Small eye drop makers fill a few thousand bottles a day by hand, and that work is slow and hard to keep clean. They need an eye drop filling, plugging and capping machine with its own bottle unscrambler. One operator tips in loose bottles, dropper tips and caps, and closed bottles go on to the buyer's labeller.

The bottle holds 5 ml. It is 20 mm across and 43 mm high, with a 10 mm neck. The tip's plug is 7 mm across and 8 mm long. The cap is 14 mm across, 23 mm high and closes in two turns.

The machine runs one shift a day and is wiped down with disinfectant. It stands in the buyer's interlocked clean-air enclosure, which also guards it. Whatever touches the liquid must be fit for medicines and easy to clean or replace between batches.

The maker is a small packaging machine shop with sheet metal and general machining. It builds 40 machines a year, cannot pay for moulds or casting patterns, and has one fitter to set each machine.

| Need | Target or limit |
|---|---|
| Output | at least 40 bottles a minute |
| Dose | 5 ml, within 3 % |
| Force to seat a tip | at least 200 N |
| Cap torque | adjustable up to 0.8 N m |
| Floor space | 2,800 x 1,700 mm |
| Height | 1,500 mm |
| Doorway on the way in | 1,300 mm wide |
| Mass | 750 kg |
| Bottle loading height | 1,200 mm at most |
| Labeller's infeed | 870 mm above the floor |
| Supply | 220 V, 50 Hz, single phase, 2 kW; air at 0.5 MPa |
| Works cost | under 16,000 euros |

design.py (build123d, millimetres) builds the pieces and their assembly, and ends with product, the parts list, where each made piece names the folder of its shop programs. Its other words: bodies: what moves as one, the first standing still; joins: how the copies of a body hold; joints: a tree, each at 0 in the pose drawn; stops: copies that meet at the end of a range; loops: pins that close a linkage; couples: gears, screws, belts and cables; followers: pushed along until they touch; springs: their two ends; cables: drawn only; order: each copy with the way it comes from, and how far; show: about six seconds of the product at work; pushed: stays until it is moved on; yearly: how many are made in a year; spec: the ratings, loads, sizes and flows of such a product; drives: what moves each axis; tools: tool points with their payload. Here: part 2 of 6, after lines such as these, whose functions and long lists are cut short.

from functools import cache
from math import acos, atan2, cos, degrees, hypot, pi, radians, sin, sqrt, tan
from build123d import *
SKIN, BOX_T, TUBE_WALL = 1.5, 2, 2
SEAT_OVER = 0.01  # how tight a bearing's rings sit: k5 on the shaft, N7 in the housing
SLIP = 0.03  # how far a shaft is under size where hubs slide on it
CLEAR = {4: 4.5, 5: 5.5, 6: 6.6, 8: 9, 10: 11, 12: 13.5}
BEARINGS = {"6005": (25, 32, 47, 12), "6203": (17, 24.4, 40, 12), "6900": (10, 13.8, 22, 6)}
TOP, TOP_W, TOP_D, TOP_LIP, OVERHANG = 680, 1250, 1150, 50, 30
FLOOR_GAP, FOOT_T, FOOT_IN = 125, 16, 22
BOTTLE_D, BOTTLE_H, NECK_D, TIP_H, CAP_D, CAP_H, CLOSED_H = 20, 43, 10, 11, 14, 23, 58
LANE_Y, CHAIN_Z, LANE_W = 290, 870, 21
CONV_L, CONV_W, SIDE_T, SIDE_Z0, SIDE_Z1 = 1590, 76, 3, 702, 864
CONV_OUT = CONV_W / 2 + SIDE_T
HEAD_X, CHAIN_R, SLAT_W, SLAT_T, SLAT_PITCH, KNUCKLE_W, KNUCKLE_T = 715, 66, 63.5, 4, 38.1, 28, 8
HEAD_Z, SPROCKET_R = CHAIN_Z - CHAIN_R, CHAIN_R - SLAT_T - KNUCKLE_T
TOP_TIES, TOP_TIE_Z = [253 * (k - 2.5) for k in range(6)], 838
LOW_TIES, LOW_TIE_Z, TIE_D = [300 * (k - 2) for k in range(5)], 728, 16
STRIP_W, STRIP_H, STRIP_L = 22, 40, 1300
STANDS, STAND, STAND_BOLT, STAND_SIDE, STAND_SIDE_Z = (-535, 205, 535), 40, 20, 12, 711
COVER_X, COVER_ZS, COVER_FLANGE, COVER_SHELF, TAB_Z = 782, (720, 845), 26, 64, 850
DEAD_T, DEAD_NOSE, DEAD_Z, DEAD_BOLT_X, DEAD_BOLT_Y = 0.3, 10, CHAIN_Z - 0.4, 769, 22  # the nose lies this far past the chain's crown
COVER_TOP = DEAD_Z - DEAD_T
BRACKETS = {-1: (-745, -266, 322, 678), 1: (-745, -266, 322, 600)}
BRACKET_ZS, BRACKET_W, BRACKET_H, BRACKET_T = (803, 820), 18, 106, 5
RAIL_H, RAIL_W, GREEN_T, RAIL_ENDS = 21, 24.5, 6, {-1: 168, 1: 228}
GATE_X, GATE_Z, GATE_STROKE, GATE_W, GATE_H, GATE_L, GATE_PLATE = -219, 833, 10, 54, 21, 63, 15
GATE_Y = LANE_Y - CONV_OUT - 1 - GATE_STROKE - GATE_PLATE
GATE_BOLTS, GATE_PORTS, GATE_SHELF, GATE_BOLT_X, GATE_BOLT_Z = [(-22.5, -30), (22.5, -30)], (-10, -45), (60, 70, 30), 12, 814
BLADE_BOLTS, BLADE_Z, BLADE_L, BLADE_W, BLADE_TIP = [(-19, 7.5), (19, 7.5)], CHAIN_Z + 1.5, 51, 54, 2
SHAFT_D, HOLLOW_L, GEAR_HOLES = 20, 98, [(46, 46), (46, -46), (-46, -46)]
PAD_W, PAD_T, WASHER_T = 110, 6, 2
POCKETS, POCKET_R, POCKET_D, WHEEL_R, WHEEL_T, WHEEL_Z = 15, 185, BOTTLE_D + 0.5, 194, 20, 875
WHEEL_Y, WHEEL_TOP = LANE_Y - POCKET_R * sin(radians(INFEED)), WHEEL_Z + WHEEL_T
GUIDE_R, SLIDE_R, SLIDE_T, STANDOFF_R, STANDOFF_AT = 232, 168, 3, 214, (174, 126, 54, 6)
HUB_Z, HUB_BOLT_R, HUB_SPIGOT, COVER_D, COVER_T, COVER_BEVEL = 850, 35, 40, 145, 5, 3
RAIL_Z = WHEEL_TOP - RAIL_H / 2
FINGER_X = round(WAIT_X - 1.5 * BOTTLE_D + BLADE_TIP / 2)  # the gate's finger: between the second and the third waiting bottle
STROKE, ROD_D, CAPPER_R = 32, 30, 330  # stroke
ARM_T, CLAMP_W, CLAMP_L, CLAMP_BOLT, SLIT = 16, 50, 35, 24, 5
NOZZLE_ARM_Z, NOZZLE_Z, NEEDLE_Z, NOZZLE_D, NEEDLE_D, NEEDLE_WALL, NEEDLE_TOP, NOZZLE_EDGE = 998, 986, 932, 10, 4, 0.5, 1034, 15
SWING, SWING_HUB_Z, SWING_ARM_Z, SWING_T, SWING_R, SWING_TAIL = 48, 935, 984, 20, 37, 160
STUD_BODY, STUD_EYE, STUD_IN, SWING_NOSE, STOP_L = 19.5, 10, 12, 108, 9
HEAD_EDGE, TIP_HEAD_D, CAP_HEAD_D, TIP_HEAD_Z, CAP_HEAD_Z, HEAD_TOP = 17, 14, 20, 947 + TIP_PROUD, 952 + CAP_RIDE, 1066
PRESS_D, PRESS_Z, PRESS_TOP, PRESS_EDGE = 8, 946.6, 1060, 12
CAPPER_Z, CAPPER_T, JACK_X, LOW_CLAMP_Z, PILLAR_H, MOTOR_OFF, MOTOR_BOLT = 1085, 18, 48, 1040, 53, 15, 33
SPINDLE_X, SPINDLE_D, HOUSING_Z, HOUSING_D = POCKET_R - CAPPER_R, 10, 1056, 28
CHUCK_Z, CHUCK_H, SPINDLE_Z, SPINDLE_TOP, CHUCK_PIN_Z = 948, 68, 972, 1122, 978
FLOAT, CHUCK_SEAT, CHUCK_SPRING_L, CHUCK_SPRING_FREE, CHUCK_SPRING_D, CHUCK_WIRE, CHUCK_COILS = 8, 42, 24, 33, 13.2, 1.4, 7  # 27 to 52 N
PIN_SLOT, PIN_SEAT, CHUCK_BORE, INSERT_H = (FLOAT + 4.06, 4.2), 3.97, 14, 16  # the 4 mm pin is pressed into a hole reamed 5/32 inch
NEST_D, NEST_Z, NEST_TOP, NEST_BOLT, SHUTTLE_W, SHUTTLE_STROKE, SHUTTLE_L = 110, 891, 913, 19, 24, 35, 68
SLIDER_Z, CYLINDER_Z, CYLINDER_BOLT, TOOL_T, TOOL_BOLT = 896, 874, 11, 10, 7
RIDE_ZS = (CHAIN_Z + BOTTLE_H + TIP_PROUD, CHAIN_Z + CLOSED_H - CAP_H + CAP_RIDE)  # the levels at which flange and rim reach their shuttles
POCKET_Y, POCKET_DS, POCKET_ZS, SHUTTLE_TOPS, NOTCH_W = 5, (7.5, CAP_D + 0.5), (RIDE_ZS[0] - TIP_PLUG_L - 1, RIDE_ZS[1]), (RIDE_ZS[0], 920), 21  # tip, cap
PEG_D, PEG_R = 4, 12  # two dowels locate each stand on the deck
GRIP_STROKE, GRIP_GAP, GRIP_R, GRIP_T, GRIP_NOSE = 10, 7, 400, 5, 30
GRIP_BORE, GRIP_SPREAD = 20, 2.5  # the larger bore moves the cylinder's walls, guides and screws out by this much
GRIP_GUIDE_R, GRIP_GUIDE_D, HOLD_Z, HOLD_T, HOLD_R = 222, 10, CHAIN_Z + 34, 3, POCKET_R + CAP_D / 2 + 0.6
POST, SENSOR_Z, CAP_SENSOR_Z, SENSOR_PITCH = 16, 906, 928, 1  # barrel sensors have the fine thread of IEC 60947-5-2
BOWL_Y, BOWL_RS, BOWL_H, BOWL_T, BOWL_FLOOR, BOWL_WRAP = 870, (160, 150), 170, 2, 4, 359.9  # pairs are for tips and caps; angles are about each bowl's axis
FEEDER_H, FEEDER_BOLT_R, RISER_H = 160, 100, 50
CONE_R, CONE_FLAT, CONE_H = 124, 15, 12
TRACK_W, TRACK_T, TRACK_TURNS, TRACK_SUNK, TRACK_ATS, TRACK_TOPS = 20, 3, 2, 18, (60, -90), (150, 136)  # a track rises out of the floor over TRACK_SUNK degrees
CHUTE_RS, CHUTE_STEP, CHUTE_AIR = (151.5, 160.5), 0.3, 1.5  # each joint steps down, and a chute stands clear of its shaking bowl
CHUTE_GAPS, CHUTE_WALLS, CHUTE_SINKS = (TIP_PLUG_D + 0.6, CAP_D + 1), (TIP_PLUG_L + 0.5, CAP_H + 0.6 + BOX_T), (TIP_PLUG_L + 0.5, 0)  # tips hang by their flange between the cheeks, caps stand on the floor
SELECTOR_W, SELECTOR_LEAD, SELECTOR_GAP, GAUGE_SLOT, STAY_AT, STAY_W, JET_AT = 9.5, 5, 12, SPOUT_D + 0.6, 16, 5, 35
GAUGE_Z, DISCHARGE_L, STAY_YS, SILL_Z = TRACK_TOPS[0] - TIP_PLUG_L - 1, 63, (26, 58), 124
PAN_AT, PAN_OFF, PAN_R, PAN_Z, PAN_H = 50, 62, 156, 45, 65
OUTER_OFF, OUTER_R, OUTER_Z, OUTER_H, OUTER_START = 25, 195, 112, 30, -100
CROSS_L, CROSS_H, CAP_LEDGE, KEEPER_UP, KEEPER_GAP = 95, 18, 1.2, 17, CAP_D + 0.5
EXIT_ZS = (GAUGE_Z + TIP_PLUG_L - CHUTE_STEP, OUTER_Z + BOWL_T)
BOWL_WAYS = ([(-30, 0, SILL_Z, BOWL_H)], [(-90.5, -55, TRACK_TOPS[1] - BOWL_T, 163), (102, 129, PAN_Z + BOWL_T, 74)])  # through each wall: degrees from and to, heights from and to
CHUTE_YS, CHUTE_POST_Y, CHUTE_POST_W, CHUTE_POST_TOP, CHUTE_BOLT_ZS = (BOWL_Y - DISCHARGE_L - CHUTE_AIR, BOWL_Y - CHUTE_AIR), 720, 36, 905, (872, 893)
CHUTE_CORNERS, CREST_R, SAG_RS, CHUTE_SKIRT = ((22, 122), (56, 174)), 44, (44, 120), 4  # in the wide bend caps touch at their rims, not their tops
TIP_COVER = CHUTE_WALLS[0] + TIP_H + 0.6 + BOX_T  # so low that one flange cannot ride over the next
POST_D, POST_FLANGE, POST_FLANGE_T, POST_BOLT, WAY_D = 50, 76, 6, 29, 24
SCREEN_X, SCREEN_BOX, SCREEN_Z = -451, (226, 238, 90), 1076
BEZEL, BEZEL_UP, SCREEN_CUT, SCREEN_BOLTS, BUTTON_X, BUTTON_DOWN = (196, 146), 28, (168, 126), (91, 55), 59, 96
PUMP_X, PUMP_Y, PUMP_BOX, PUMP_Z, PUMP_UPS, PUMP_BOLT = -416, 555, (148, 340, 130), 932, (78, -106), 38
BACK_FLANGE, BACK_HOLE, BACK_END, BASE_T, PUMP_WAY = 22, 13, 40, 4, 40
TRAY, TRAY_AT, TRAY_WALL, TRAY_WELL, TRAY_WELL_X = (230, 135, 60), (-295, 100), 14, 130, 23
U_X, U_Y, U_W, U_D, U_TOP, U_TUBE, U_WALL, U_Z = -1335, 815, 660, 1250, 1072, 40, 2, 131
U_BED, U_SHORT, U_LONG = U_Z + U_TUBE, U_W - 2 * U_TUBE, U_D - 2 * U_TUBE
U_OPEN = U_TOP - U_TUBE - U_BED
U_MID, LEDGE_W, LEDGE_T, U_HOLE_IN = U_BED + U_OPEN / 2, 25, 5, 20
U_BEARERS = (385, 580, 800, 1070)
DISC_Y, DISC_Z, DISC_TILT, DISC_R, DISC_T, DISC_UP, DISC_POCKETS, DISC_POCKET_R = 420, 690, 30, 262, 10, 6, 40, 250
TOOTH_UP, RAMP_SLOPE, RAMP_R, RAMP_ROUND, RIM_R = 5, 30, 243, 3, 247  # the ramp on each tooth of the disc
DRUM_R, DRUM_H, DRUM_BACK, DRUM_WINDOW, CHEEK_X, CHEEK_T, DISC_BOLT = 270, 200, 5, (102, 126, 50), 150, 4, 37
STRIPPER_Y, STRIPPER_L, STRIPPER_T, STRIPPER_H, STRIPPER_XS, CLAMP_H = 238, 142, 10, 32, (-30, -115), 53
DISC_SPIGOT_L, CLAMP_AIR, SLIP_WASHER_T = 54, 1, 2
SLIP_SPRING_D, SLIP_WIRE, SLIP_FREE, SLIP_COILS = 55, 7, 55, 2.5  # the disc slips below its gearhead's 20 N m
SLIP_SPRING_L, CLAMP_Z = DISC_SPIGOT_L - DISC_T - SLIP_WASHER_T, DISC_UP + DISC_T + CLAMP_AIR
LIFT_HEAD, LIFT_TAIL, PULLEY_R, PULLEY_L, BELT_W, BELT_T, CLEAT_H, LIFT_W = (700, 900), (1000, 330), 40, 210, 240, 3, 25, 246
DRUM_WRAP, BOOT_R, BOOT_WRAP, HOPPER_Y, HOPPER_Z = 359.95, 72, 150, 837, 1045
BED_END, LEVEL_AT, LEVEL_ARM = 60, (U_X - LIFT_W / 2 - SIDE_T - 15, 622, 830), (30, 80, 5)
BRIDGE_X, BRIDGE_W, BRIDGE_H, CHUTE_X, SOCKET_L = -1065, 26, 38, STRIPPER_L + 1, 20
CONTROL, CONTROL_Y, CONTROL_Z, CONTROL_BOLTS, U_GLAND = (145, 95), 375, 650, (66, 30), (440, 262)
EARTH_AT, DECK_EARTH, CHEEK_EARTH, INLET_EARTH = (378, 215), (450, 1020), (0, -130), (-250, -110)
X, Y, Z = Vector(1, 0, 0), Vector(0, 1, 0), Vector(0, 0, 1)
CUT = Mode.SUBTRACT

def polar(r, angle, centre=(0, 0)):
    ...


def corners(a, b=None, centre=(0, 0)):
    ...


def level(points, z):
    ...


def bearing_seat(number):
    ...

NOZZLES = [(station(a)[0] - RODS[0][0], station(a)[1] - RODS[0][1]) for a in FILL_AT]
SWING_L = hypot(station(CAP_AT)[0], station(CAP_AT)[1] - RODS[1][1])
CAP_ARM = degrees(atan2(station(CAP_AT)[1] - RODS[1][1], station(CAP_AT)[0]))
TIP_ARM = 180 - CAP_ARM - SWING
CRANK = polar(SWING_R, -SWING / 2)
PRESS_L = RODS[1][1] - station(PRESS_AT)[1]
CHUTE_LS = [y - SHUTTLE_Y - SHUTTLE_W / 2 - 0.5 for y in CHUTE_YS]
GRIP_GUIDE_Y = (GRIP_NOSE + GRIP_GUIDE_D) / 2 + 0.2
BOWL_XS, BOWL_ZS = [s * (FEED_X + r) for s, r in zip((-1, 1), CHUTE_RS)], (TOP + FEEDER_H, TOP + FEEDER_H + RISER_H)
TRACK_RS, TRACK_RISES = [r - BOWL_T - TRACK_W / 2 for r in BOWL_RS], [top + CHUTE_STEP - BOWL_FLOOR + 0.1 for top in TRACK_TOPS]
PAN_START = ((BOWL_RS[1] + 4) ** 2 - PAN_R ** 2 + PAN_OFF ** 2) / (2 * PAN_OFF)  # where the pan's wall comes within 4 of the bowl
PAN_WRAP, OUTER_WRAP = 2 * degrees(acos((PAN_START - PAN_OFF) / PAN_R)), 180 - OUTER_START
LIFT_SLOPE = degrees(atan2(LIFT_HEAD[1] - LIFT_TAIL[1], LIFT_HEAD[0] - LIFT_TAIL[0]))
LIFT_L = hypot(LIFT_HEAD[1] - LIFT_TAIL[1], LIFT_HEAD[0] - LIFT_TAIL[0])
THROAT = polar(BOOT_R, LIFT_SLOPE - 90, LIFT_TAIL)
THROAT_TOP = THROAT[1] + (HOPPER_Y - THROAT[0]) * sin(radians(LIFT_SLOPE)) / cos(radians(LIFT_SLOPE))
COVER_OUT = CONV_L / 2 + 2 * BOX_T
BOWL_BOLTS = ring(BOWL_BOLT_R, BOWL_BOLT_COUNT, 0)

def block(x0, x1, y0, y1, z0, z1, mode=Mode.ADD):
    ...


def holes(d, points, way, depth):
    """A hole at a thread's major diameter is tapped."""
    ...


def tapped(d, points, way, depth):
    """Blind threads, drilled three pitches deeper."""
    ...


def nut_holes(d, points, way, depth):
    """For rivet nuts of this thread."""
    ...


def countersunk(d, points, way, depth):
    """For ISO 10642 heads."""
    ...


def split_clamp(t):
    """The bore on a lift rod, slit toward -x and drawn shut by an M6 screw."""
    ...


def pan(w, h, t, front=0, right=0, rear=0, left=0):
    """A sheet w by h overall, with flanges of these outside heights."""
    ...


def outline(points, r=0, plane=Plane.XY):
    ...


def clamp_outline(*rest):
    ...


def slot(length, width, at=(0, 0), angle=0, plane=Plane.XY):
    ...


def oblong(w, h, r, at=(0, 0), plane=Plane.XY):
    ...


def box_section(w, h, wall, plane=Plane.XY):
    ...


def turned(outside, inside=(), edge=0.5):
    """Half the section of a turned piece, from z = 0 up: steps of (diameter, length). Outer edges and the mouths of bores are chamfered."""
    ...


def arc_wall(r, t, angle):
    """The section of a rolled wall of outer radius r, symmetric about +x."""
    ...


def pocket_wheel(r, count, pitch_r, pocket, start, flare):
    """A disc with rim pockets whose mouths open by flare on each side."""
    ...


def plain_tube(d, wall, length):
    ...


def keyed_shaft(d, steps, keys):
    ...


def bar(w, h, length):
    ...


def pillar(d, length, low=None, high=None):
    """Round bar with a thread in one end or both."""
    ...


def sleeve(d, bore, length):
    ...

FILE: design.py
# Filling head
def make_nozzle_arm():
    (x1, y1), (x2, y2), edge = *NOZZLES, NOZZLE_EDGE
    with BuildPart() as part:
        extrude(clamp_outline((35, -CLAMP_W / 2), (x1 - 18, y1 - edge), (x1 + 16, y1 - edge), (x2 + edge, y2 - 10), (x2 + edge, y2 + edge), (x2 - 25, y2 + edge), (60, CLAMP_W / 2)), ARM_T)
        split_clamp(ARM_T)
        holes(NOZZLE_D + 0.1, level(NOZZLES, 0), Z, ARM_T)
        holes(5, [(x1, y1 - edge, ARM_T / 2)], Y, edge)
        holes(5, [(x2, y2 + edge, ARM_T / 2)], -Y, edge)
    return part.part


def make_nozzle_body():
    """Only holds the needle, and stays dry."""
    with BuildPart() as part:
        revolve(turned([(6, 5), (NOZZLE_D, 29)], [(NEEDLE_D + 0.1, 34)], 0.3), Axis.Z)
    return part.part


def make_needle():
    """One seamless tube from the hose to the bottle, so that the product meets no joint."""
    return plain_tube(NEEDLE_D, NEEDLE_WALL, NEEDLE_TOP - NEEDLE_Z)


# Tip and cap transfer
def make_swing_collar():
    with BuildPart() as part:
        extrude(clamp_outline((20, -CLAMP_W / 2), (SWING_TAIL - 12, -CRANK[0] - 12), (SWING_TAIL + 12, -CRANK[0] - 12), (SWING_TAIL + 12, 12 - CRANK[0]), (25, CLAMP_W / 2)), ARM_T)
        split_clamp(ARM_T)
        holes(8, [(SWING_TAIL, -CRANK[0], 0)], Z, ARM_T)
    return part.part


def make_swing_hub():
    with BuildPart() as part:
        revolve(turned([(56, SWING_ARM_Z - SWING_HUB_Z - 0.1), (40.08, SWING_T)], [(ROD_D + 0.15, SWING_ARM_Z - SWING_HUB_Z - 0.1 + SWING_T)], 1), Axis.Z)
    return part.part


def make_swing_arm():
    """As it stands halfway through its swing."""
    def along(arm, r, side):
        return polar(side, arm + 90, polar(r, arm))

    cap, tip, end, half = CAP_ARM + SWING / 2, TIP_ARM + SWING / 2, SWING_L + HEAD_EDGE, 16
    rim = [along(cap, 38, -half), along(cap, end, -half), along(cap, end, half), along(cap, 66, half), along(cap, 38, 34), (6, 36), (-29, 20),
           along(tip, 42, -half), along(tip, end, -half), along(tip, end, half), along(tip, 38, half), (0, -33)]
    with BuildPart() as part:
        extrude(outline(rim, 8), SWING_T)
        holes(40, [(0, 0, 0)], Z, SWING_T)
        holes(8, [(SWING_R, 0, 0)], Z, SWING_T)
        for arm, d in ((cap, CAP_HEAD_D), (tip, TIP_HEAD_D)):
            holes(d + 0.1, level([polar(SWING_L, arm)], 0), Z, SWING_T)
            holes(5, level([polar(end, arm)], SWING_T / 2), Vector(polar(-1, arm)), HEAD_EDGE)
    return part.part


def make_cylinder_stud():
    with BuildPart() as part:
        revolve(turned([(8.04, STUD_IN), (12, STUD_BODY), (7.95, STUD_EYE + 0.2)], edge=0.4), Axis.Z)
        tapped(5, [(0, 0, STUD_IN + STUD_BODY + STUD_EYE + 0.2)], -Z, 10)
    return part.part


def vacuum_head(d, z, mouth=()):
    length = HEAD_TOP - z
    with BuildPart() as part:
        revolve(turned([(d, length)], [*mouth, (5, length - sum(deep for _, deep in mouth))]), Axis.Z)
        holes(6, [(0, 0, length)], -Z, 10)
    return part.part


def make_tip_head():
    return vacuum_head(TIP_HEAD_D, TIP_HEAD_Z)


def make_cap_head():
    return vacuum_head(CAP_HEAD_D, CAP_HEAD_Z, [(13, 8.5)])


def make_press_bracket():
    end = PRESS_L + PRESS_EDGE
    with BuildPart() as part:
        extrude(clamp_outline((22, -CLAMP_W / 2), (45, -11), (end, -11), (end, 11), (45, 11), (22, CLAMP_W / 2)), ARM_T)
        split_clamp(ARM_T)
        holes(PRESS_D + 0.1, [(PRESS_L, 0, 0)], Z, ARM_T)
        holes(5, [(end, 0, ARM_T / 2)], -X, PRESS_EDGE)
    return part.part


def make_press_pin():
    """Hollow, so that it passes the spout and bears on the tip's flange."""
    with BuildPart() as part:
        revolve(turned([(PRESS_D, PRESS_TOP - PRESS_Z)], [(5, PRESS_TOP - PRESS_Z)], 0.3), Axis.Z)
    return part.part


NEST_WAYS = [(-70, -POCKET_Y - SHUTTLE_W / 2 - 0.15, 70, SHUTTLE_W / 2 - POCKET_Y + 0.15),  # the shuttle's slot, and a notch on each side for a chute
             *((s * SHUTTLE_STROKE - NOTCH_W / 2, -POCKET_Y, s * SHUTTLE_STROKE + NOTCH_W / 2, 70) for s in (-1, 1))]


def make_nest():
    height = NEST_TOP - NEST_Z
    with BuildPart() as part:
        Cylinder(NEST_D / 2, height, align=(Align.CENTER, Align.CENTER, Align.MIN))
        for x0, y0, x1, y1 in NEST_WAYS:
            block(x0, x1, y0, y1, SLIDER_Z - NEST_Z - 0.1, height, CUT)
        holes(CLEAR[5], [(0, s * NEST_BOLT - POCKET_Y, 0) for s in (-1, 1)], Z, height)
    return part.part


def round_stand(d, top, pitch):
    with BuildPart() as part:
        revolve(turned([(d, top - TOP)], edge=1), Axis.Z)
        tapped(8, [(0, 0, 0)], Z, 18)
        holes(PEG_D, [(s * PEG_R, 0, 0) for s in (-1, 1)], Z, 11)
        tapped(5, [(0, s * pitch, top - TOP) for s in (-1, 1)], -Z, 12)
    return part.part


def make_nest_stand():
    return round_stand(52, NEST_Z, NEST_BOLT)


def make_cylinder_stand():
    return round_stand(35, CYLINDER_Z, CYLINDER_BOLT)


def make_grip_stand():
    return round_stand(36, CYLINDER_Z - GRIP_SPREAD, CYLINDER_BOLT + GRIP_SPREAD)


def shuttle_pocket(side):
    """Open toward the chute, with a flared mouth; the two shuttles are mirror images. The shuttle's flank holds back the next piece."""
    r, flank, rear = POCKET_DS[side] / 2, SHUTTLE_W / 2, 2 * side - 1
    mouth = [(-r, POCKET_Y), (r, POCKET_Y), (r, flank - 1.5), (r + 12, flank + 10.5), (-r - 12, flank + 10.5), (-r, flank - 1.5)]
    with BuildSketch() as sketch:
        with Locations((0, rear * POCKET_Y)):
            Circle(r)
        Polygon(*[(rear * x, rear * y) for x, y in mouth], align=None)
    return sketch.sketch


def shuttle(side):
    height = SHUTTLE_TOPS[side] - SLIDER_Z
    with BuildPart() as part:
        extrude(oblong(SHUTTLE_L + 12, SHUTTLE_W, 2, ((SHUTTLE_L - 12) / 2, 0)), height)
        extrude(Pos(0, 0, POCKET_ZS[side] - SLIDER_Z) * shuttle_pocket(side), height, mode=CUT)
        holes(CLEAR[4], [(SHUTTLE_L - TOOL_T / 2, s * TOOL_BOLT, 0) for s in (-1, 1)], Z, height)
    return part.part


def make_tip_shuttle():
    return shuttle(0)


def make_cap_shuttle():
    return shuttle(1)


# Capper
def make_capper_plate():
    motor = SPINDLE_X + MOTOR_OFF
    with BuildPart() as part:
        extrude(outline([(motor - 45, -45), (motor + 45, -45), (-30, -30), (72, -30), (72, 30), (-30, 30), (motor + 45, 45), (motor - 45, 45)], 8), CAPPER_T)
        for d, points in ((ROD_D + 0.1, [(0, 0)]), (HOUSING_D, [(SPINDLE_X, 0)]), (CLEAR[12], [(JACK_X, 0)]), (CLEAR[5], corners(MOTOR_BOLT, centre=(motor, 0)))):
            holes(d, level(points, 0), Z, CAPPER_T)
    return part.part


def make_jack_clamp():
    with BuildPart() as part:
        extrude(clamp_outline((25, -CLAMP_W / 2), (JACK_X + 18, -17), (JACK_X + 18, 17), (25, CLAMP_W / 2)), ARM_T)
        split_clamp(ARM_T)
        holes(CLEAR[12], [(JACK_X, 0, 0)], Z, ARM_T)
    return part.part


def make_motor_pillar():
    return pillar(11, PILLAR_H, 5, 5)


def make_spindle_housing():
    """It slides into the plate, and the outer rings slide into it; both are bonded, so that nothing squeezes the small bearings."""
    _, _, outside, width = BEARINGS["6900"]
    below, seat = CAPPER_Z - HOUSING_Z, outside + 0.02
    with BuildPart() as part:
        revolve(turned([(31, below), (HOUSING_D - SLIP, CAPPER_T)], [(seat, width), (18, below + CAPPER_T - 2 * width), (seat, width)]), Axis.Z)
    return part.part


def spindle_steps():
    """The chuck's slide, the collar, two bearing seats with a relief between them, and the clutch's end."""
    shoulder, seat, span = CHUCK_Z + CHUCK_SEAT + CHUCK_SPRING_L, (SPINDLE_D + SEAT_OVER, BEARINGS["6900"][3]), CAPPER_Z + CAPPER_T - HOUSING_Z
    return [(SPINDLE_D - 0.04, shoulder - SPINDLE_Z), (13.5, HOUSING_Z - shoulder), seat, (SPINDLE_D - 0.1, span - 2 * seat[1]), seat, (SPINDLE_D - SLIP, SPINDLE_TOP - HOUSING_Z - span)]


def make_spindle():
    with BuildPart() as part:
        revolve(turned(spindle_steps()), Axis.Z)
        extrude(slot(*PIN_SLOT, (CHUCK_PIN_Z + FLOAT / 2 - SPINDLE_Z, 0), plane=Plane.ZX), SPINDLE_D, both=True, mode=CUT)
    return part.part


def make_chuck():
    """Floats on the spindle against a spring, so that it follows the cap down its thread."""
    with BuildPart() as part:
        revolve(turned([(25, CHUCK_H - 18), (20, 18)], [(20, INSERT_H), (CHUCK_BORE, CHUCK_H - INSERT_H)]), Axis.Z)
        holes(PIN_SEAT, [(0, -15, CHUCK_PIN_Z - CHUCK_Z)], Y, 30)
    return part.part


def make_chuck_liner():
    """The chuck's plain bearing on the hardened spindle."""
    length = CHUCK_SEAT - INSERT_H
    with BuildPart() as part:
        revolve(turned([(CHUCK_BORE + 0.08, length)], [(SPINDLE_D + 0.1, length)], 0.3), Axis.Z)
        holes(4, [(0, -15, CHUCK_PIN_Z - CHUCK_Z - INSERT_H)], Y, 30)
    return part.part


def make_chuck_spring():
    return plain_tube(CHUCK_SPRING_D, CHUCK_WIRE, CHUCK_SPRING_L)


GRIP_MID = POCKET_R + GRIP_GAP - GRIP_R  # where the bottle's axis lies in the yoke as the pad meets it
PAD_APEX, PAD_MOUTH = GRIP_MID + BOTTLE_D / 2 * sqrt(2), 8
PAD_SEAT = [(PAD_APEX - PAD_MOUTH, -9), (PAD_APEX + 5, -10.5), (PAD_APEX + 5, 10.5), (PAD_APEX - PAD_MOUTH, 9)]


def make_grip_pad():
    """A right-angled vee, dovetailed into the yoke."""
    with BuildPart() as part:
        extrude(outline([*PAD_SEAT, (PAD_APEX - PAD_MOUTH, PAD_MOUTH), (PAD_APEX, 0), (PAD_APEX - PAD_MOUTH, -PAD_MOUTH)]), GRIP_T, dir=Z)
    return part.part


def make_hold_down():
    """Lies over the bottle's shoulder and strips it from the rising chuck. x runs outward from the wheel's axis."""
    with BuildPart() as part:
        extrude(oblong(GUIDE_R - HOLD_R, 2 * GRIP_GUIDE_Y + 16, 3, ((GUIDE_R + HOLD_R) / 2, 0)), HOLD_T)
        holes(CLEAR[5], [(GRIP_GUIDE_R, s * GRIP_GUIDE_Y, 0) for s in (-1, 1)], Z, HOLD_T)
    return part.part


def make_grip_guide():
    return sleeve(GRIP_GUIDE_D, CLEAR[5], HOLD_Z - WHEEL_TOP)


def make_grip_yoke():
    """Reaches round the capper rod; x runs outward from the wheel's axis, and 0 is the cylinder's face."""
    nose, rod_x, a = GRIP_MID + 9, CAPPER_R - GRIP_R, GRIP_NOSE / 2
    with BuildPart() as part:
        extrude(outline([(nose, -a), (rod_x - 55, -a), (rod_x - 25, -26), (rod_x + 35, -26), (0, -14), (0, 14), (rod_x + 35, 26), (rod_x - 25, 26), (rod_x - 55, a), (nose, a)], 3), GRIP_T)
        extrude(outline(PAD_SEAT), GRIP_T, dir=Z, mode=CUT)
        extrude(slot(ROD_D + GRIP_STROKE + 6, ROD_D + 4, (rod_x + GRIP_STROKE / 2, 0)), GRIP_T, mode=CUT)
        holes(CLEAR[4], [(-TOOL_T / 2, s * TOOL_BOLT, 0) for s in (-1, 1)], Z, GRIP_T)
    return part.part


def sensor_post(beam):
    with BuildPart() as part:
        bar(POST, POST, beam + 10 - TOP)
        tapped(8, [(0, 0, 0)], Z, 18)
        holes(8, [(POST / 2, 0, beam - TOP)], -X, POST)
    return part.part


def make_sensor_post():
    return sensor_post(SENSOR_Z)


def make_cap_sensor_post():
    """Its beam passes over a bare tip and meets a cap."""
    return sensor_post(CAP_SENSOR_Z)


# Feeders
def sector(inner, outer, start, end):
    with BuildSketch() as sketch:
        add(arc_wall(outer, outer - inner, end - start), rotation=(start + end) / 2)
    return sketch.sketch


def bowl_wall(side):
    """Rolled, with its seam at -x."""
    r = BOWL_RS[side]
    with BuildPart() as part:
        extrude(arc_wall(r, BOWL_T, BOWL_WRAP), BOWL_H)
        for start, end, low, high in BOWL_WAYS[side]:
            extrude(Pos(0, 0, low) * sector(r - BOWL_T - 1, r + 1, start, end), high - low, dir=Z, mode=CUT)
    return part.part


def make_tip_bowl_wall():
    return bowl_wall(0)


def make_cap_bowl_wall():
    return bowl_wall(1)


def bowl_floor(side):
    """Notched for the foot of the track, whose face starts flush with the floor's."""
    r, way = BOWL_RS[side] - BOWL_T, 2 * side - 1
    with BuildPart() as part:
        Cylinder(r, BOWL_FLOOR, align=(Align.CENTER, Align.CENTER, Align.MIN))
        extrude(sector(r - TRACK_W - 0.1, r + 1, *sorted(TRACK_ATS[side] + way * a for a in (-0.1, TRACK_SUNK))), BOWL_FLOOR, dir=Z, mode=CUT)
        holes(CLEAR[10], [(0, 0, 0)], Z, BOWL_FLOOR)
        holes(CLEAR[6], level(BOWL_BOLTS, 0), Z, BOWL_FLOOR)
    return part.part


def make_tip_bowl_floor():
    return bowl_floor(0)


def make_cap_bowl_floor():
    return bowl_floor(1)


def make_bowl_cone():
    """Sheds the heap toward the track. Upside down, as it is spun."""
    slope, bore = degrees(atan2(CONE_H, CONE_R - CONE_FLAT)), CLEAR[10] / 2
    inside = [(bore, 0), (CONE_FLAT, 0), (CONE_R, CONE_H)]
    with BuildPart() as part:
        revolve(outline([*inside, polar(SKIN, slope - 90, inside[2]), (CONE_FLAT + SKIN * tan(radians(slope / 2)), -SKIN), (bore, -SKIN)], plane=Plane.XZ), Axis.Z)
    return part.part


def make_cone_spacer():
    return sleeve(25, CLEAR[10], CONE_H)


def bowl_track(side):
    with BuildPart() as part:
        with BuildLine():
            path = Helix(TRACK_RISES[side] / TRACK_TURNS, TRACK_RISES[side], TRACK_RS[side], lefthand=side == 0)
        with BuildSketch(Plane(path @ 0, x_dir=X, z_dir=path % 0)):
            Rectangle(TRACK_W - 0.1, TRACK_T)
        sweep(path=path, is_frenet=True)
    return part.part


def make_tip_track():
    return bowl_track(0)


def make_cap_track():
    return bowl_track(1)


# Tips drop into the selector's slot and hang by their flange, either way up; an air jet blows off those that lie across it.
# Where the slot widens past the flange, a tip that hangs plug down stands on the gauge and rides on to the discharge rails.
# One that hangs spout down sinks through the gauge's narrower slot, passes under the rails and falls back into the bowl.
def lane(width, start, end):
    return sector(CHUTE_RS[0] - width / 2, CHUTE_RS[0] + width / 2, start, end)


def selector_plate(*slots):
    with BuildPart() as part:
        extrude(sector(CHUTE_RS[0] - SELECTOR_W, BOWL_RS[0] - BOWL_T, 0, TRACK_ATS[0] - 0.1), BOWL_T, dir=Z)
        for width, end in slots:
            extrude(lane(width, -1, end), BOWL_T, dir=Z, mode=CUT)
    return part.part


def make_tip_selector():
    return selector_plate((CHUTE_GAPS[0], TRACK_ATS[0] - SELECTOR_LEAD), (NECK_D + 0.6, SELECTOR_GAP))


def make_tip_gauge():
    return selector_plate((GAUGE_SLOT, TRACK_ATS[0] - SELECTOR_LEAD))


def make_selector_stay():
    """Reaches from the wall, under the tips, to the inner edges of selector and gauge. x is outward from the slot's middle, y up from the sill."""
    wall, back, top = BOWL_RS[0] - BOWL_T - CHUTE_RS[0], -SELECTOR_W - STAY_W, TRACK_TOPS[0] - SILL_Z
    with BuildPart() as part:
        extrude(outline([(back, 0), (wall, 0), (wall, STAY_W), (-SELECTOR_W, STAY_W), (-SELECTOR_W, top), (back, top)]), BOWL_T, dir=Z)
    return part.part


def saddle(inner, depth, wall):
    with BuildPart() as part:
        extrude(outline(channel(inner, depth, wall)), BOX_T, dir=Z)
    return part.part


def make_discharge_stay():
    return saddle(2 * SELECTOR_W, EXIT_ZS[0] - SILL_Z - STAY_W, STAY_W)


def make_discharge_rail():
    return plain_block(SELECTOR_W - CHUTE_GAPS[0] / 2, DISCHARGE_L - 0.5, BOWL_T)


# Caps climb the track lying end on, cross the wall and drop a cap's length to the outer track, which stands them on rim or top.
# The keeper steers those that stand to the outer wall, where the floor narrows to a ledge that carries a rim but not the smaller top.
# All others fall into the pan, which leads them back through the wall.
def make_cross_over():
    with BuildPart() as part:
        pan(CROSS_L, TRACK_W + 2 * BOWL_T, BOWL_T, front=CROSS_H, rear=CROSS_H)
    return part.part


def make_outer_track_floor():
    start = OUTER_OFF + OUTER_R * cos(radians(OUTER_START))
    with BuildSketch() as gap:
        with Locations((OUTER_OFF, 0)):
            Circle(OUTER_R - BOWL_T - CAP_LEDGE)
        Circle(BOWL_RS[1] + 6, mode=CUT)
        Polygon(polar(140, 55), polar(230, 55), polar(215, 66), polar(140, 100), align=None, mode=Mode.INTERSECT)
    with BuildPart() as part:
        with BuildSketch():
            with Locations((OUTER_OFF, 0)):
                Circle(OUTER_R)
            Circle(BOWL_RS[1], mode=CUT)
            with Locations((start - OUTER_R, -OUTER_R)):
                Rectangle(2 * OUTER_R, 2 * OUTER_R, mode=CUT)
        extrude(amount=BOWL_T)
        extrude(gap.sketch, BOWL_T, dir=Z, mode=CUT)
    return part.part


def make_outer_track_wall():
    with BuildPart() as part:
        extrude(arc_wall(OUTER_R, BOWL_T, OUTER_WRAP), OUTER_H)
    return part.part


def make_cap_keeper():
    with BuildPart() as part:
        with BuildSketch():
            add(sector(BOWL_RS[1], OUTER_R + OUTER_OFF, -14, 95))
            for centre, r in (((OUTER_OFF, 0), OUTER_R - BOWL_T - KEEPER_GAP), (polar(48, 62), 148)):  # beside the ledge, and the lead-in
                with Locations(centre):
                    Circle(r, mode=Mode.INTERSECT)
        extrude(amount=BOWL_T, dir=Z)
    return part.part


def make_return_pan_floor():
    with BuildPart() as part:
        with BuildSketch():
            with Locations((PAN_OFF, 0)):
                Circle(PAN_R)
            Circle(BOWL_RS[1], mode=CUT)
            with Locations((PAN_START - PAN_R, 0)):
                Rectangle(2 * PAN_R, 4 * PAN_R, mode=CUT)
        extrude(amount=BOWL_T)
    return part.part


def make_return_pan_wall():
    with BuildPart() as part:
        extrude(arc_wall(PAN_R, BOWL_T, PAN_WRAP), PAN_H)
    return part.part


def make_feeder_riser():
    return sleeve(30, CLEAR[8], RISER_H)


def chute_course(side):
    """A chute's slope in degrees, its fall, and the lengths that its two bends take from the straights."""
    fall = BOWL_ZS[side] + EXIT_ZS[side] - RIDE_ZS[side] - 2 * CHUTE_STEP
    slope = degrees(atan2(fall, CHUTE_CORNERS[side][1] - CHUTE_CORNERS[side][0]))
    return slope, fall, [r * tan(radians(slope / 2)) for r in (CREST_R, SAG_RS[side])]


def chute_band(side, low, high, plane=Plane.XY):
    """What lies between two heights above the running face: over a crest at the bowl, down, and level again into the shuttle."""
    (slope, fall, leads), (top, foot), length = chute_course(side), CHUTE_CORNERS[side], CHUTE_LS[side]
    with BuildSketch(plane) as sketch:
        with BuildLine():
            for h in (low, high):
                crest = [polar(CREST_R + h, 90 - k * slope / 2, (top - leads[0], -CREST_R)) for k in (0, 1, 2)]
                sag = [polar(SAG_RS[side] - h, 270 - k * slope / 2, (foot + leads[1], SAG_RS[side] - fall)) for k in (2, 1, 0)]
                Line((0, h), crest[0])
                ThreePointArc(*crest)
                Line(crest[2], sag[0])
                ThreePointArc(*sag)
                Line(sag[2], (length, h - fall))
            Line((0, low), (0, high))
            Line((length, low - fall), (length, high - fall))
        make_face()
    return sketch.sketch


def chute_strip(side, top):
    with BuildPart() as part:
        extrude(chute_band(side, top - BOX_T, top, Plane.XZ), CHUTE_GAPS[side] / 2, both=True)
    return part.part


def make_tip_chute_floor():
    return chute_strip(0, 0)


def make_tip_chute_cover():
    return chute_strip(0, TIP_COVER)


def make_tip_chute_hoop():
    """Carries the cover over the spouts."""
    return saddle(CHUTE_GAPS[0] + 2 * BOX_T, TIP_COVER, 4)


def make_cap_chute_floor():
    return chute_strip(1, 0)


def make_cap_chute_cover():
    return chute_strip(1, CHUTE_WALLS[1])


def chute_cheek(side):
    """The cheek on the side away from the bowl, with the foot. x runs down the chute from its start, y up from its floor."""
    start, post = BOWL_ZS[side] + EXIT_ZS[side] - CHUTE_SINKS[side] - CHUTE_STEP, CHUTE_YS[side] - CHUTE_POST_Y
    foot, fall = CHUTE_BOLT_ZS[0] - 10 - start, tan(radians(chute_course(side)[0]))
    with BuildPart() as part:
        extrude(chute_band(side, -CHUTE_SKIRT, CHUTE_WALLS[side]), BOX_T, dir=Z)
        extrude(outline([(post - 10, foot), (post + 10, foot), *((x, fall * (CHUTE_CORNERS[side][0] - x) + 3) for x in (post + 10, post - 10))], 2), BOX_T, dir=Z)
        holes(CLEAR[5], [(post, z - start, 0) for z in CHUTE_BOLT_ZS], Z, BOX_T)
    return part.part


def make_tip_chute_cheek():
    return chute_cheek(0)


def make_cap_chute_cheek():
    return chute_cheek(1)


def chute_rail(side):
    with BuildPart() as part:
        extrude(chute_band(side, -CHUTE_SKIRT, CHUTE_WALLS[side]), BOX_T, dir=Z)
    return part.part


def make_tip_chute_rail():
    return chute_rail(0)


def make_cap_chute_rail():
    return chute_rail(1)


def make_chute_post():
    with BuildPart() as part:
        bar(POST, CHUTE_POST_W, CHUTE_POST_TOP - TOP)
        tapped(8, [(0, 0, 0)], Z, 18)
        holes(PEG_D, [(0, s * PEG_R, 0) for s in (-1, 1)], Z, 11)
        holes(5, [(POST / 2, 0, z - TOP) for z in CHUTE_BOLT_ZS], -X, POST)
    return part.part


# Conveyor
def conveyor_side(side):
    """x along the conveyor, y up from the head shaft."""
    def row(xs, *zs):
        return [(x, z - HEAD_Z, 0) for x in xs for z in zs]

    with BuildPart() as part:
        extrude(oblong(CONV_L, SIDE_Z1 - SIDE_Z0, 1, (0, (SIDE_Z0 + SIDE_Z1) / 2 - HEAD_Z)), SIDE_T)
        extrude(slot(30, CLEAR[8], (8 - HEAD_X, 0)), SIDE_T, mode=CUT)
        holes(CLEAR[6], row(TOP_TIES, TOP_TIE_Z) + row(LOW_TIES, LOW_TIE_Z), Z, SIDE_T)
        nut_holes(5, row(BRACKETS[side], *BRACKET_ZS) + row((-COVER_X, COVER_X), *COVER_ZS), Z, SIDE_T)
        holes(24 if side > 0 else 48.2, [(HEAD_X, 0, 0)], Z, SIDE_T)
        if side > 0:
            holes(CLEAR[6], row([x + s * STAND_SIDE for x in STANDS for s in (-1, 1)], STAND_SIDE_Z), Z, SIDE_T)
            holes(CLEAR[6], [(HEAD_X + x, -y, 0) for x, y in GEAR_HOLES], Z, SIDE_T)
        else:
            nut_holes(5, row([GATE_X + s * GATE_BOLT_X for s in (-1, 1)], GATE_BOLT_Z), Z, SIDE_T)
    return part.part


def make_front_side():
    return conveyor_side(-1)


def make_rear_side():
    return conveyor_side(1)


def make_bearing_boss():
    seat, width = bearing_seat("6203")
    with BuildPart() as part:
        revolve(turned([(48, SIDE_T), (62, 14)], [(seat, width), (34, SIDE_T + 14 - width)]), Axis.Z)
    return part.part


def make_motor_pad():
    with BuildPart() as part:
        extrude(oblong(PAD_W, PAD_W, 8), PAD_T)
        holes(24, [(0, 0, 0)], Z, PAD_T)
        holes(6, level(GEAR_HOLES, 0), Z, PAD_T)
    return part.part


def make_gate_bracket():
    """Face down, as it is bent."""
    w, length, leg = GATE_SHELF
    middle = LANE_Y - CONV_OUT - length / 2
    with BuildPart() as part:
        pan(w, length, SIDE_T, rear=leg)
        holes(CLEAR[4], [(x, GATE_Y + y - middle, 0) for x, y in GATE_BOLTS], Z, SIDE_T)
        holes(CLEAR[5], [(s * GATE_BOLT_X, length / 2, GATE_Z - GATE_BOLT_Z) for s in (-1, 1)], -Y, SIDE_T)
    return part.part


def make_gate_spacer():
    height = BLADE_Z - GATE_Z - GATE_H + 0.5
    with BuildPart() as part:
        block(-BLADE_W / 2, BLADE_W / 2, 0, GATE_PLATE, 0, height)
        holes(CLEAR[4], level(BLADE_BOLTS, 0), Z, height)
    return part.part


def make_gate_blade():
    """Its finger passes under the rail into the notch between two touching bottles. Slots set it along the lane."""
    half = [(7, GATE_PLATE), (BLADE_TIP / 2, BLADE_L)]
    finger = [(FINGER_X - GATE_X + x, y) for x, y in half + [(-x, y) for x, y in half[::-1]]]
    with BuildPart() as part:
        extrude(outline([(-BLADE_W / 2, 0), (BLADE_W / 2, 0), (BLADE_W / 2, GATE_PLATE), *finger, (-BLADE_W / 2, GATE_PLATE)], 0.8), BOX_T, dir=Z)
        for at in BLADE_BOLTS:
            extrude(slot(CLEAR[4] + 6, CLEAR[4], at), BOX_T, mode=CUT)
    return part.part


def make_low_tie():
    return pillar(TIE_D, CONV_W, 6, 6)


def make_top_tie():
    return sleeve(TIE_D, 6, CONV_W - 2 * STRIP_W)


def make_wear_strip():
    with BuildPart() as part:
        block(-STRIP_L / 2, STRIP_L / 2, -STRIP_W / 2, STRIP_W / 2, -STRIP_H / 2, STRIP_H / 2)
        holes(CLEAR[6], [(x, -STRIP_W / 2, TOP_TIE_Z - CHAIN_Z + SLAT_T + STRIP_H / 2) for x in TOP_TIES], Y, STRIP_W)
    return part.part


def make_conveyor_stand():
    with BuildPart() as part:
        block(-STAND / 2, STAND / 2, -CONV_W / 2, CONV_W / 2, 0, STAND)
        tapped(8, [(0, s * STAND_BOLT, 0) for s in (-1, 1)], Z, 18)
        tapped(6, [(s * STAND_SIDE, CONV_W / 2, STAND_SIDE_Z - TOP) for s in (-1, 1)], -Y, 12)
    return part.part


def make_end_cover():
    """Its top flange carries the dead plate."""
    height = COVER_TOP - SIDE_Z0
    mid = SIDE_Z0 + height / 2
    with BuildPart() as part:
        pan(2 * (CONV_OUT + BOX_T), height, BOX_T, right=COVER_FLANGE, rear=COVER_SHELF, left=COVER_FLANGE)
        holes(CLEAR[5], [(-CONV_OUT - BOX_T, z - mid, COVER_OUT - COVER_X) for z in COVER_ZS], X, 2 * (CONV_OUT + BOX_T))
        holes(CLEAR[4], [(s * DEAD_BOLT_Y, height / 2, COVER_OUT - DEAD_BOLT_X) for s in (-1, 1)], -Y, BOX_T)
        nut_holes(5, [(0, TAB_Z - mid, 0)], Z, BOX_T)
    return part.part


def make_dead_plate():
    """A springy shim, from its nose. It lies just under the chain's level and takes a bottle before this starts to tilt."""
    nose = HEAD_X + DEAD_NOSE
    length = COVER_OUT - 0.5 - nose
    with BuildPart() as part:
        extrude(oblong(length, SLAT_W, 2, (length / 2, 0)), DEAD_T)
        for s in (-1, 1):
            extrude(slot(CLEAR[4] + 5, CLEAR[4], (DEAD_BOLT_X - nose, s * DEAD_BOLT_Y)), DEAD_T, mode=CUT)
    return part.part

def head_shaft_steps(between):
    """A short seat and a shoulder for the bearing; sprocket and gearmotor slide on."""
    bore, _, _, width = BEARINGS["6203"]
    return [(bore + SEAT_OVER, width), (SHAFT_D - SLIP, between + 2 * SIDE_T + PAD_T + HOLLOW_L - width)]


def head_shaft(between):
    return keyed_shaft(SHAFT_D, head_shaft_steps(between), [between / 2 + SIDE_T, between + 2 * SIDE_T + PAD_T + 47])


def make_head_shaft():
    return head_shaft(CONV_W)


def make_tail_axle():
    return pillar(SHAFT_D, CONV_W, 8, 8)


def make_tail_wheel():
    with BuildPart() as part:
        revolve(turned([(40, 17), (2 * SPROCKET_R - 0.1, 41), (40, 17)], [(SHAFT_D + 0.15, CONV_W - 1)], 1), Axis.Z)
    return part.part


DOVETAIL = [(0, -3), (-4, -4), (-4, 4), (0, 3)]


def rail_section():
    """From the bracket's face at 0 toward the lane: a slot for M5 nuts outside, a dovetail inside."""
    nut_slot = [(0, 2.8), (2, 2.8), (2, 4.15), (8.5, 4.15), (8.5, -4.15), (2, -4.15), (2, -2.8), (0, -2.8)]
    return [(0, -RAIL_H / 2), (RAIL_W, -RAIL_H / 2), *((RAIL_W + u, v) for u, v in DOVETAIL), (RAIL_W, RAIL_H / 2), (0, RAIL_H / 2), *nut_slot]


def green_section():
    """Its dovetail is a light press in the rail's."""
    return [(0, -RAIL_H / 2), (GREEN_T, -RAIL_H / 2), (GREEN_T, RAIL_H / 2), (0, RAIL_H / 2), *((u, 1.01 * v) for u, v in DOVETAIL[::-1])]


def profile(section, side):
    with BuildPart() as part:
        extrude(outline(section, plane=Plane.YZ), (CONV_L / 2 - RAIL_ENDS[side]) / 2, both=True)
    return part.part


def make_front_rail():
    return profile(rail_section(), -1)


def make_rear_rail():
    return profile(rail_section(), 1)


def make_front_rail_strip():
    return profile(green_section(), -1)


def make_rear_rail_strip():
    return profile(green_section(), 1)


def make_rail_bracket():
    with BuildPart() as part:
        extrude(oblong(BRACKET_W, BRACKET_H, 3, (0, (RAIL_H - BRACKET_H) / 2)), BRACKET_T)
        extrude(slot(32, CLEAR[5], (0, sum(BRACKET_ZS) / 2 - RAIL_Z), 90), BRACKET_T, mode=CUT)
        holes(CLEAR[5], [(0, 0, 0)], Z, BRACKET_T)
    return part.part


# Screen, pumps, tray
def make_post_flange():
    with BuildPart() as part:
        extrude(oblong(POST_FLANGE, POST_FLANGE, 6), POST_FLANGE_T)
        holes(40, [(0, 0, 0)], Z, POST_FLANGE_T)
        holes(CLEAR[8], level(corners(POST_BOLT), 0), Z, POST_FLANGE_T)
    return part.part


def make_screen_post():
    return plain_tube(POST_D, TUBE_WALL, SCREEN_Z - TOP - POST_FLANGE_T)


def make_pump_post():
    return plain_tube(POST_D, TUBE_WALL, PUMP_Z - TOP - POST_FLANGE_T)


def housing(w, h, d):
    """A folded box with welded corners, face on z = 0; its floor is at +y and has the cable way."""
    pan(w, h, BOX_T, d, d, d, d)
    holes(40, [(0, h / 2, d / 2)], -Y, BOX_T)
    holes(CLEAR[4], [(-w / 2, s * (h / 2 - BACK_END), d - BACK_HOLE) for s in (-1, 1)], X, w)


def make_screen_box():
    with BuildPart() as part:
        housing(*SCREEN_BOX)
        extrude(oblong(*SCREEN_CUT, 2, (0, -BEZEL_UP)), BOX_T, mode=CUT)
        holes(CLEAR[4], level(corners(*SCREEN_BOLTS, (0, -BEZEL_UP)), 0), Z, BOX_T)
        holes(22.5, [(s * BUTTON_X, BUTTON_DOWN, 0) for s in (-1, 1)], Z, BOX_T)
    return part.part


def make_pump_box():
    with BuildPart() as part:
        housing(*PUMP_BOX)
        holes(84, [(0, -up, 0) for up in PUMP_UPS], Z, BOX_T)
        nut_holes(4, level([p for up in PUMP_UPS for p in corners(PUMP_BOLT, centre=(0, -up))], 0), Z, BOX_T)
    return part.part


def box_back(w, h, _):
    with BuildPart() as part:
        pan(w - 2 * BOX_T, h - 2 * BOX_T - 1, BOX_T, right=BACK_FLANGE, left=BACK_FLANGE)
        nut_holes(4, [(-w / 2, s * (h / 2 - BACK_END), BACK_HOLE) for s in (-1, 1)], X, w)
    return part.part


def make_screen_back():
    return box_back(*SCREEN_BOX)


def make_pump_back():
    return box_back(*PUMP_BOX)


def box_base(w, _, d):
    """Stiffens a box's floor over its post."""
    with BuildPart() as part:
        extrude(oblong(w - 12, d - 12, 3), BASE_T)
        holes(40, [(0, 0, 0)], Z, BASE_T)
    return part.part


def make_screen_base():
    return box_base(*SCREEN_BOX)


def make_pump_base():
    return box_base(*PUMP_BOX)


def make_tray():
    w, d, h = TRAY
    with BuildPart() as part:
        extrude(oblong(w, d, 4), h)
        extrude(oblong(TRAY_WELL, d - 2 * TRAY_WALL, 12, (TRAY_WELL_X, 0), Plane.XY.offset(h)), TRAY_WALL - h, mode=CUT)
    return part.part


# Unscrambler
def square_tube(length):
    with BuildPart() as part:
        extrude(box_section(U_TUBE, U_TUBE, U_WALL), length / 2, both=True)
    return part.part


def make_corner_post():
    return square_tube(U_TOP - U_Z)


def make_long_tube():
    return square_tube(U_LONG)


def make_short_tube():
    return square_tube(U_SHORT)


def make_cross_bar():
    return square_tube(U_W - 20)


def make_post_foot():
    with BuildPart() as part:
        bar(U_TUBE, U_TUBE, FOOT_T)
        holes(16, [(0, 0, 0)], Z, FOOT_T)
    return part.part


def panel_xs(width):
    return [s * (width / 2 - U_HOLE_IN) for s in (-1, 1)]


def ledge(length, xs):
    with BuildPart() as part:
        block(-length / 2, length / 2, -LEDGE_W / 2, LEDGE_W / 2, 0, LEDGE_T)
        holes(5, [(x, 0, 0) for x in xs], Z, LEDGE_T)
    return part.part


def make_short_ledge():
    return ledge(U_SHORT - 4, panel_xs(U_SHORT))


def make_long_ledge():
    return ledge(U_LONG - 4, [x + s * U_LONG / 4 for x in panel_xs(U_LONG / 2) for s in (-1, 1)])


def panel_holes(width):
    return [(x, s * (U_OPEN - LEDGE_W) / 2) for x in panel_xs(width) for s in (-1, 1)]


def panel_sheet(width):
    extrude(oblong(width - 3, U_OPEN - 3, 2), SKIN)
    holes(CLEAR[5], level(panel_holes(width), 0), Z, SKIN)


def make_end_panel():
    with BuildPart() as part:
        panel_sheet(U_SHORT)
    return part.part


def make_side_panel():
    with BuildPart() as part:
        panel_sheet(U_LONG / 2)
    return part.part


def on_outlet(y, z):
    return (y - U_Y + U_LONG / 4, z - U_MID)


def make_outlet_panel():
    control = on_outlet(CONTROL_Y, CONTROL_Z)
    with BuildPart() as part:
        panel_sheet(U_LONG / 2)
        extrude(slot(120, 38, on_outlet(LANE_Y, CHAIN_Z + 18), 90), SKIN, mode=CUT)
        extrude(oblong(CONTROL[0] - 26, CONTROL[1] - 14, 2, control), SKIN, mode=CUT)
        holes(CLEAR[4], level(corners(*CONTROL_BOLTS, control), 0), Z, SKIN)
        holes(16.5, level([on_outlet(*U_GLAND)], 0), Z, SKIN)
    return part.part


def make_drum_cheek():
    """x to the rear and y up, from the disc's centre."""
    high, low = (polar(v, DISC_TILT + 90, polar(-DRUM_BACK, DISC_TILT)) for v in (110, -220))
    with BuildPart() as part:
        extrude(outline([high, (high[0], U_BED - DISC_Z), (U_BEARERS[1] + U_TUBE / 2 - DISC_Y, U_BED - DISC_Z), low], 3), CHEEK_T)
        extrude(slot(260, 70, (20, -330), 90), CHEEK_T, mode=CUT)
        holes(CLEAR[6], level([CHEEK_EARTH], 0), Z, CHEEK_T)
    return part.part


def make_drum_back():
    with BuildPart() as part:
        Cylinder(DRUM_R + 2, DRUM_BACK, align=(Align.CENTER, Align.CENTER, Align.MAX))
        block(-CHUTE_X, 0, 0, DISC_R + 1, -DRUM_BACK, 0)  # the tongue over which bottles leave
        holes(CLEAR[4], [(x, STRIPPER_Y - STRIPPER_T / 2, 0) for x in STRIPPER_XS], -Z, DRUM_BACK)
        holes(20, [(0, 0, 0)], -Z, DRUM_BACK)
        countersunk(6, level(corners(DISC_BOLT), 0), -Z, DRUM_BACK)
    return part.part


def make_drum():
    """Rolled, with its seam at -x and the outlet window at +x."""
    with BuildPart() as part:
        extrude(arc_wall(DRUM_R, BOX_T, DRUM_WRAP), DRUM_H)
        extrude(arc_wall(DRUM_R + 1, BOX_T + 2, DRUM_WINDOW[1] - DRUM_WINDOW[0]), DRUM_WINDOW[2], mode=CUT)
    return part.part


def make_stripper():
    """A fork astride the disc's rim, which takes each bottle out of its pocket at the top."""
    with BuildPart() as part:
        extrude(oblong(STRIPPER_L, STRIPPER_H, 1, (-STRIPPER_L / 2, STRIPPER_H / 2)), STRIPPER_T)
        extrude(oblong(2 * (STRIPPER_L - 10), DISC_T + TOOTH_UP + 2, 1, (0, DISC_UP + (DISC_T + TOOTH_UP) / 2)), STRIPPER_T, mode=CUT)
        holes(4, [(x, 0, STRIPPER_T / 2) for x in STRIPPER_XS], Y, DISC_UP)
    return part.part


def make_sorting_disc():
    """Its face is 16 from the drum's back. A bottle that lies base first bears at 13 and stays; neck first it bears at 18.5 and tips out.
    Each tooth is a ramp that tips lying bottles on end and leads them down into the next pocket, whose high flank catches them."""
    slope = Plane((0, 0, DISC_T), x_dir=X, z_dir=(0, *polar(1, RAMP_SLOPE + 180)))
    with BuildPart() as ramp:
        extrude(oblong(30, 12, RAMP_ROUND, (RAMP_R + 15, 6), slope), 13, both=True)
    with BuildPart() as part:
        extrude(pocket_wheel(DISC_R, DISC_POCKETS, DISC_POCKET_R, BOTTLE_D + 2, 90, 8), DISC_T + TOOTH_UP)
        holes(2 * RIM_R, [(0, 0, DISC_T)], Z, TOOTH_UP)
        with PolarLocations(0, DISC_POCKETS, 180 / DISC_POCKETS):
            add(ramp.part, mode=CUT)
        holes(HUB_SPIGOT, [(0, 0, 0)], Z, DISC_T)
    return part.part


def make_disc_hub():
    with BuildPart() as part:
        revolve(turned([(80, DISC_UP - 1), (HUB_SPIGOT - 0.1, DISC_SPIGOT_L)], [(15, 34), (10, DISC_UP + 19)]), Axis.Z)
        holes(6, [(0, HUB_SPIGOT / 2, 19)], -Y, HUB_SPIGOT / 2)
    return part.part


def make_disc_clamp():
    """The hand screw draws it tight on the hub's end. It stands clear of the disc, which only the spring inside it presses."""
    pocket = DISC_UP + DISC_SPIGOT_L - CLAMP_Z
    with BuildPart() as part:
        revolve(turned([(70, CLAMP_H)], [(SLIP_SPRING_D + 2, pocket), (CLEAR[10], CLAMP_H - pocket)], 1), Axis.Z)
    return part.part


def make_slip_spring():
    return plain_tube(SLIP_SPRING_D, SLIP_WIRE, SLIP_SPRING_L)


def elevator_side(driven):
    """x to the rear and y up, from the head shaft."""
    top, low = U_TOP - 2 * U_TUBE, U_BEARERS[2] - U_TUBE / 2
    rim = [(low, U_BED), (U_BEARERS[3] + U_TUBE / 2, U_BED), (U_BEARERS[3] + U_TUBE / 2, 310), polar(-12, LIFT_SLOPE, THROAT), (HOPPER_Y, THROAT_TOP), (HOPPER_Y, top), (650, top), (605, 900), (low, 560)]
    with BuildPart() as part:
        extrude(outline([(y - LIFT_HEAD[0], z - LIFT_HEAD[1]) for y, z in rim], 5), SIDE_T)
        extrude(slot(20, CLEAR[8], polar(2 - LIFT_L, LIFT_SLOPE), LIFT_SLOPE), SIDE_T, mode=CUT)
        holes(24 if driven else 48.2, [(0, 0, 0)], Z, SIDE_T)
        if driven:
            holes(CLEAR[6], level([polar(y, LIFT_SLOPE + 90, polar(x, LIFT_SLOPE)) for x, y in GEAR_HOLES], 0), Z, SIDE_T)
    return part.part


def make_elevator_motor_side():
    return elevator_side(True)


def make_elevator_bearing_side():
    return elevator_side(False)


def make_elevator_boot():
    with BuildPart() as part:
        extrude(arc_wall(BOOT_R + BOX_T, BOX_T, BOOT_WRAP), LIFT_W)
    return part.part


def make_elevator_shaft():
    return head_shaft(LIFT_W)


def make_belt_bed():
    """Carries the loaded run of the belt."""
    return plain_block(LIFT_L - 2 * BED_END, LIFT_W, BOX_T)


def make_level_bracket():
    """About the sensor that looks down on the heap in the drum."""
    w, length, t = LEVEL_ARM
    with BuildPart() as part:
        extrude(oblong(w, length, 2, (0, (length - w) / 2)), t)
        holes(12.5, [(0, 0, 0)], Z, t)
    return part.part


def make_elevator_axle():
    return pillar(SHAFT_D, LIFT_W, 8, 8)


def make_tail_pulley():
    with BuildPart() as part:
        revolve(turned([(2 * PULLEY_R - 0.1, LIFT_W - 2)], [(SHAFT_D + 0.2, LIFT_W - 2)], 1), Axis.Z)
    return part.part


def hopper_facets(s):
    """The inner corners of each plate on the side s, in the order that turns its thickness outward."""
    throat, mouth = (Vector(U_X + s * (LIFT_W / 2 + SIDE_T), *p) for p in (THROAT, (HOPPER_Y, THROAT_TOP)))
    rear, front = (Vector(U_X + s * (U_SHORT / 2 - SKIN), y, HOPPER_Z) for y in (U_Y + U_LONG / 2 - 1.4, HOPPER_Y))
    across = lambda p: Vector(2 * U_X - p.X, p.Y, p.Z)
    baffle = [mouth, Vector(mouth.X, HOPPER_Y, HOPPER_Z), front]
    return {"back": [throat, across(throat), across(rear), rear], "side": [throat, rear, front], "cheek": [throat, front, mouth], "baffle": baffle[::-1]}
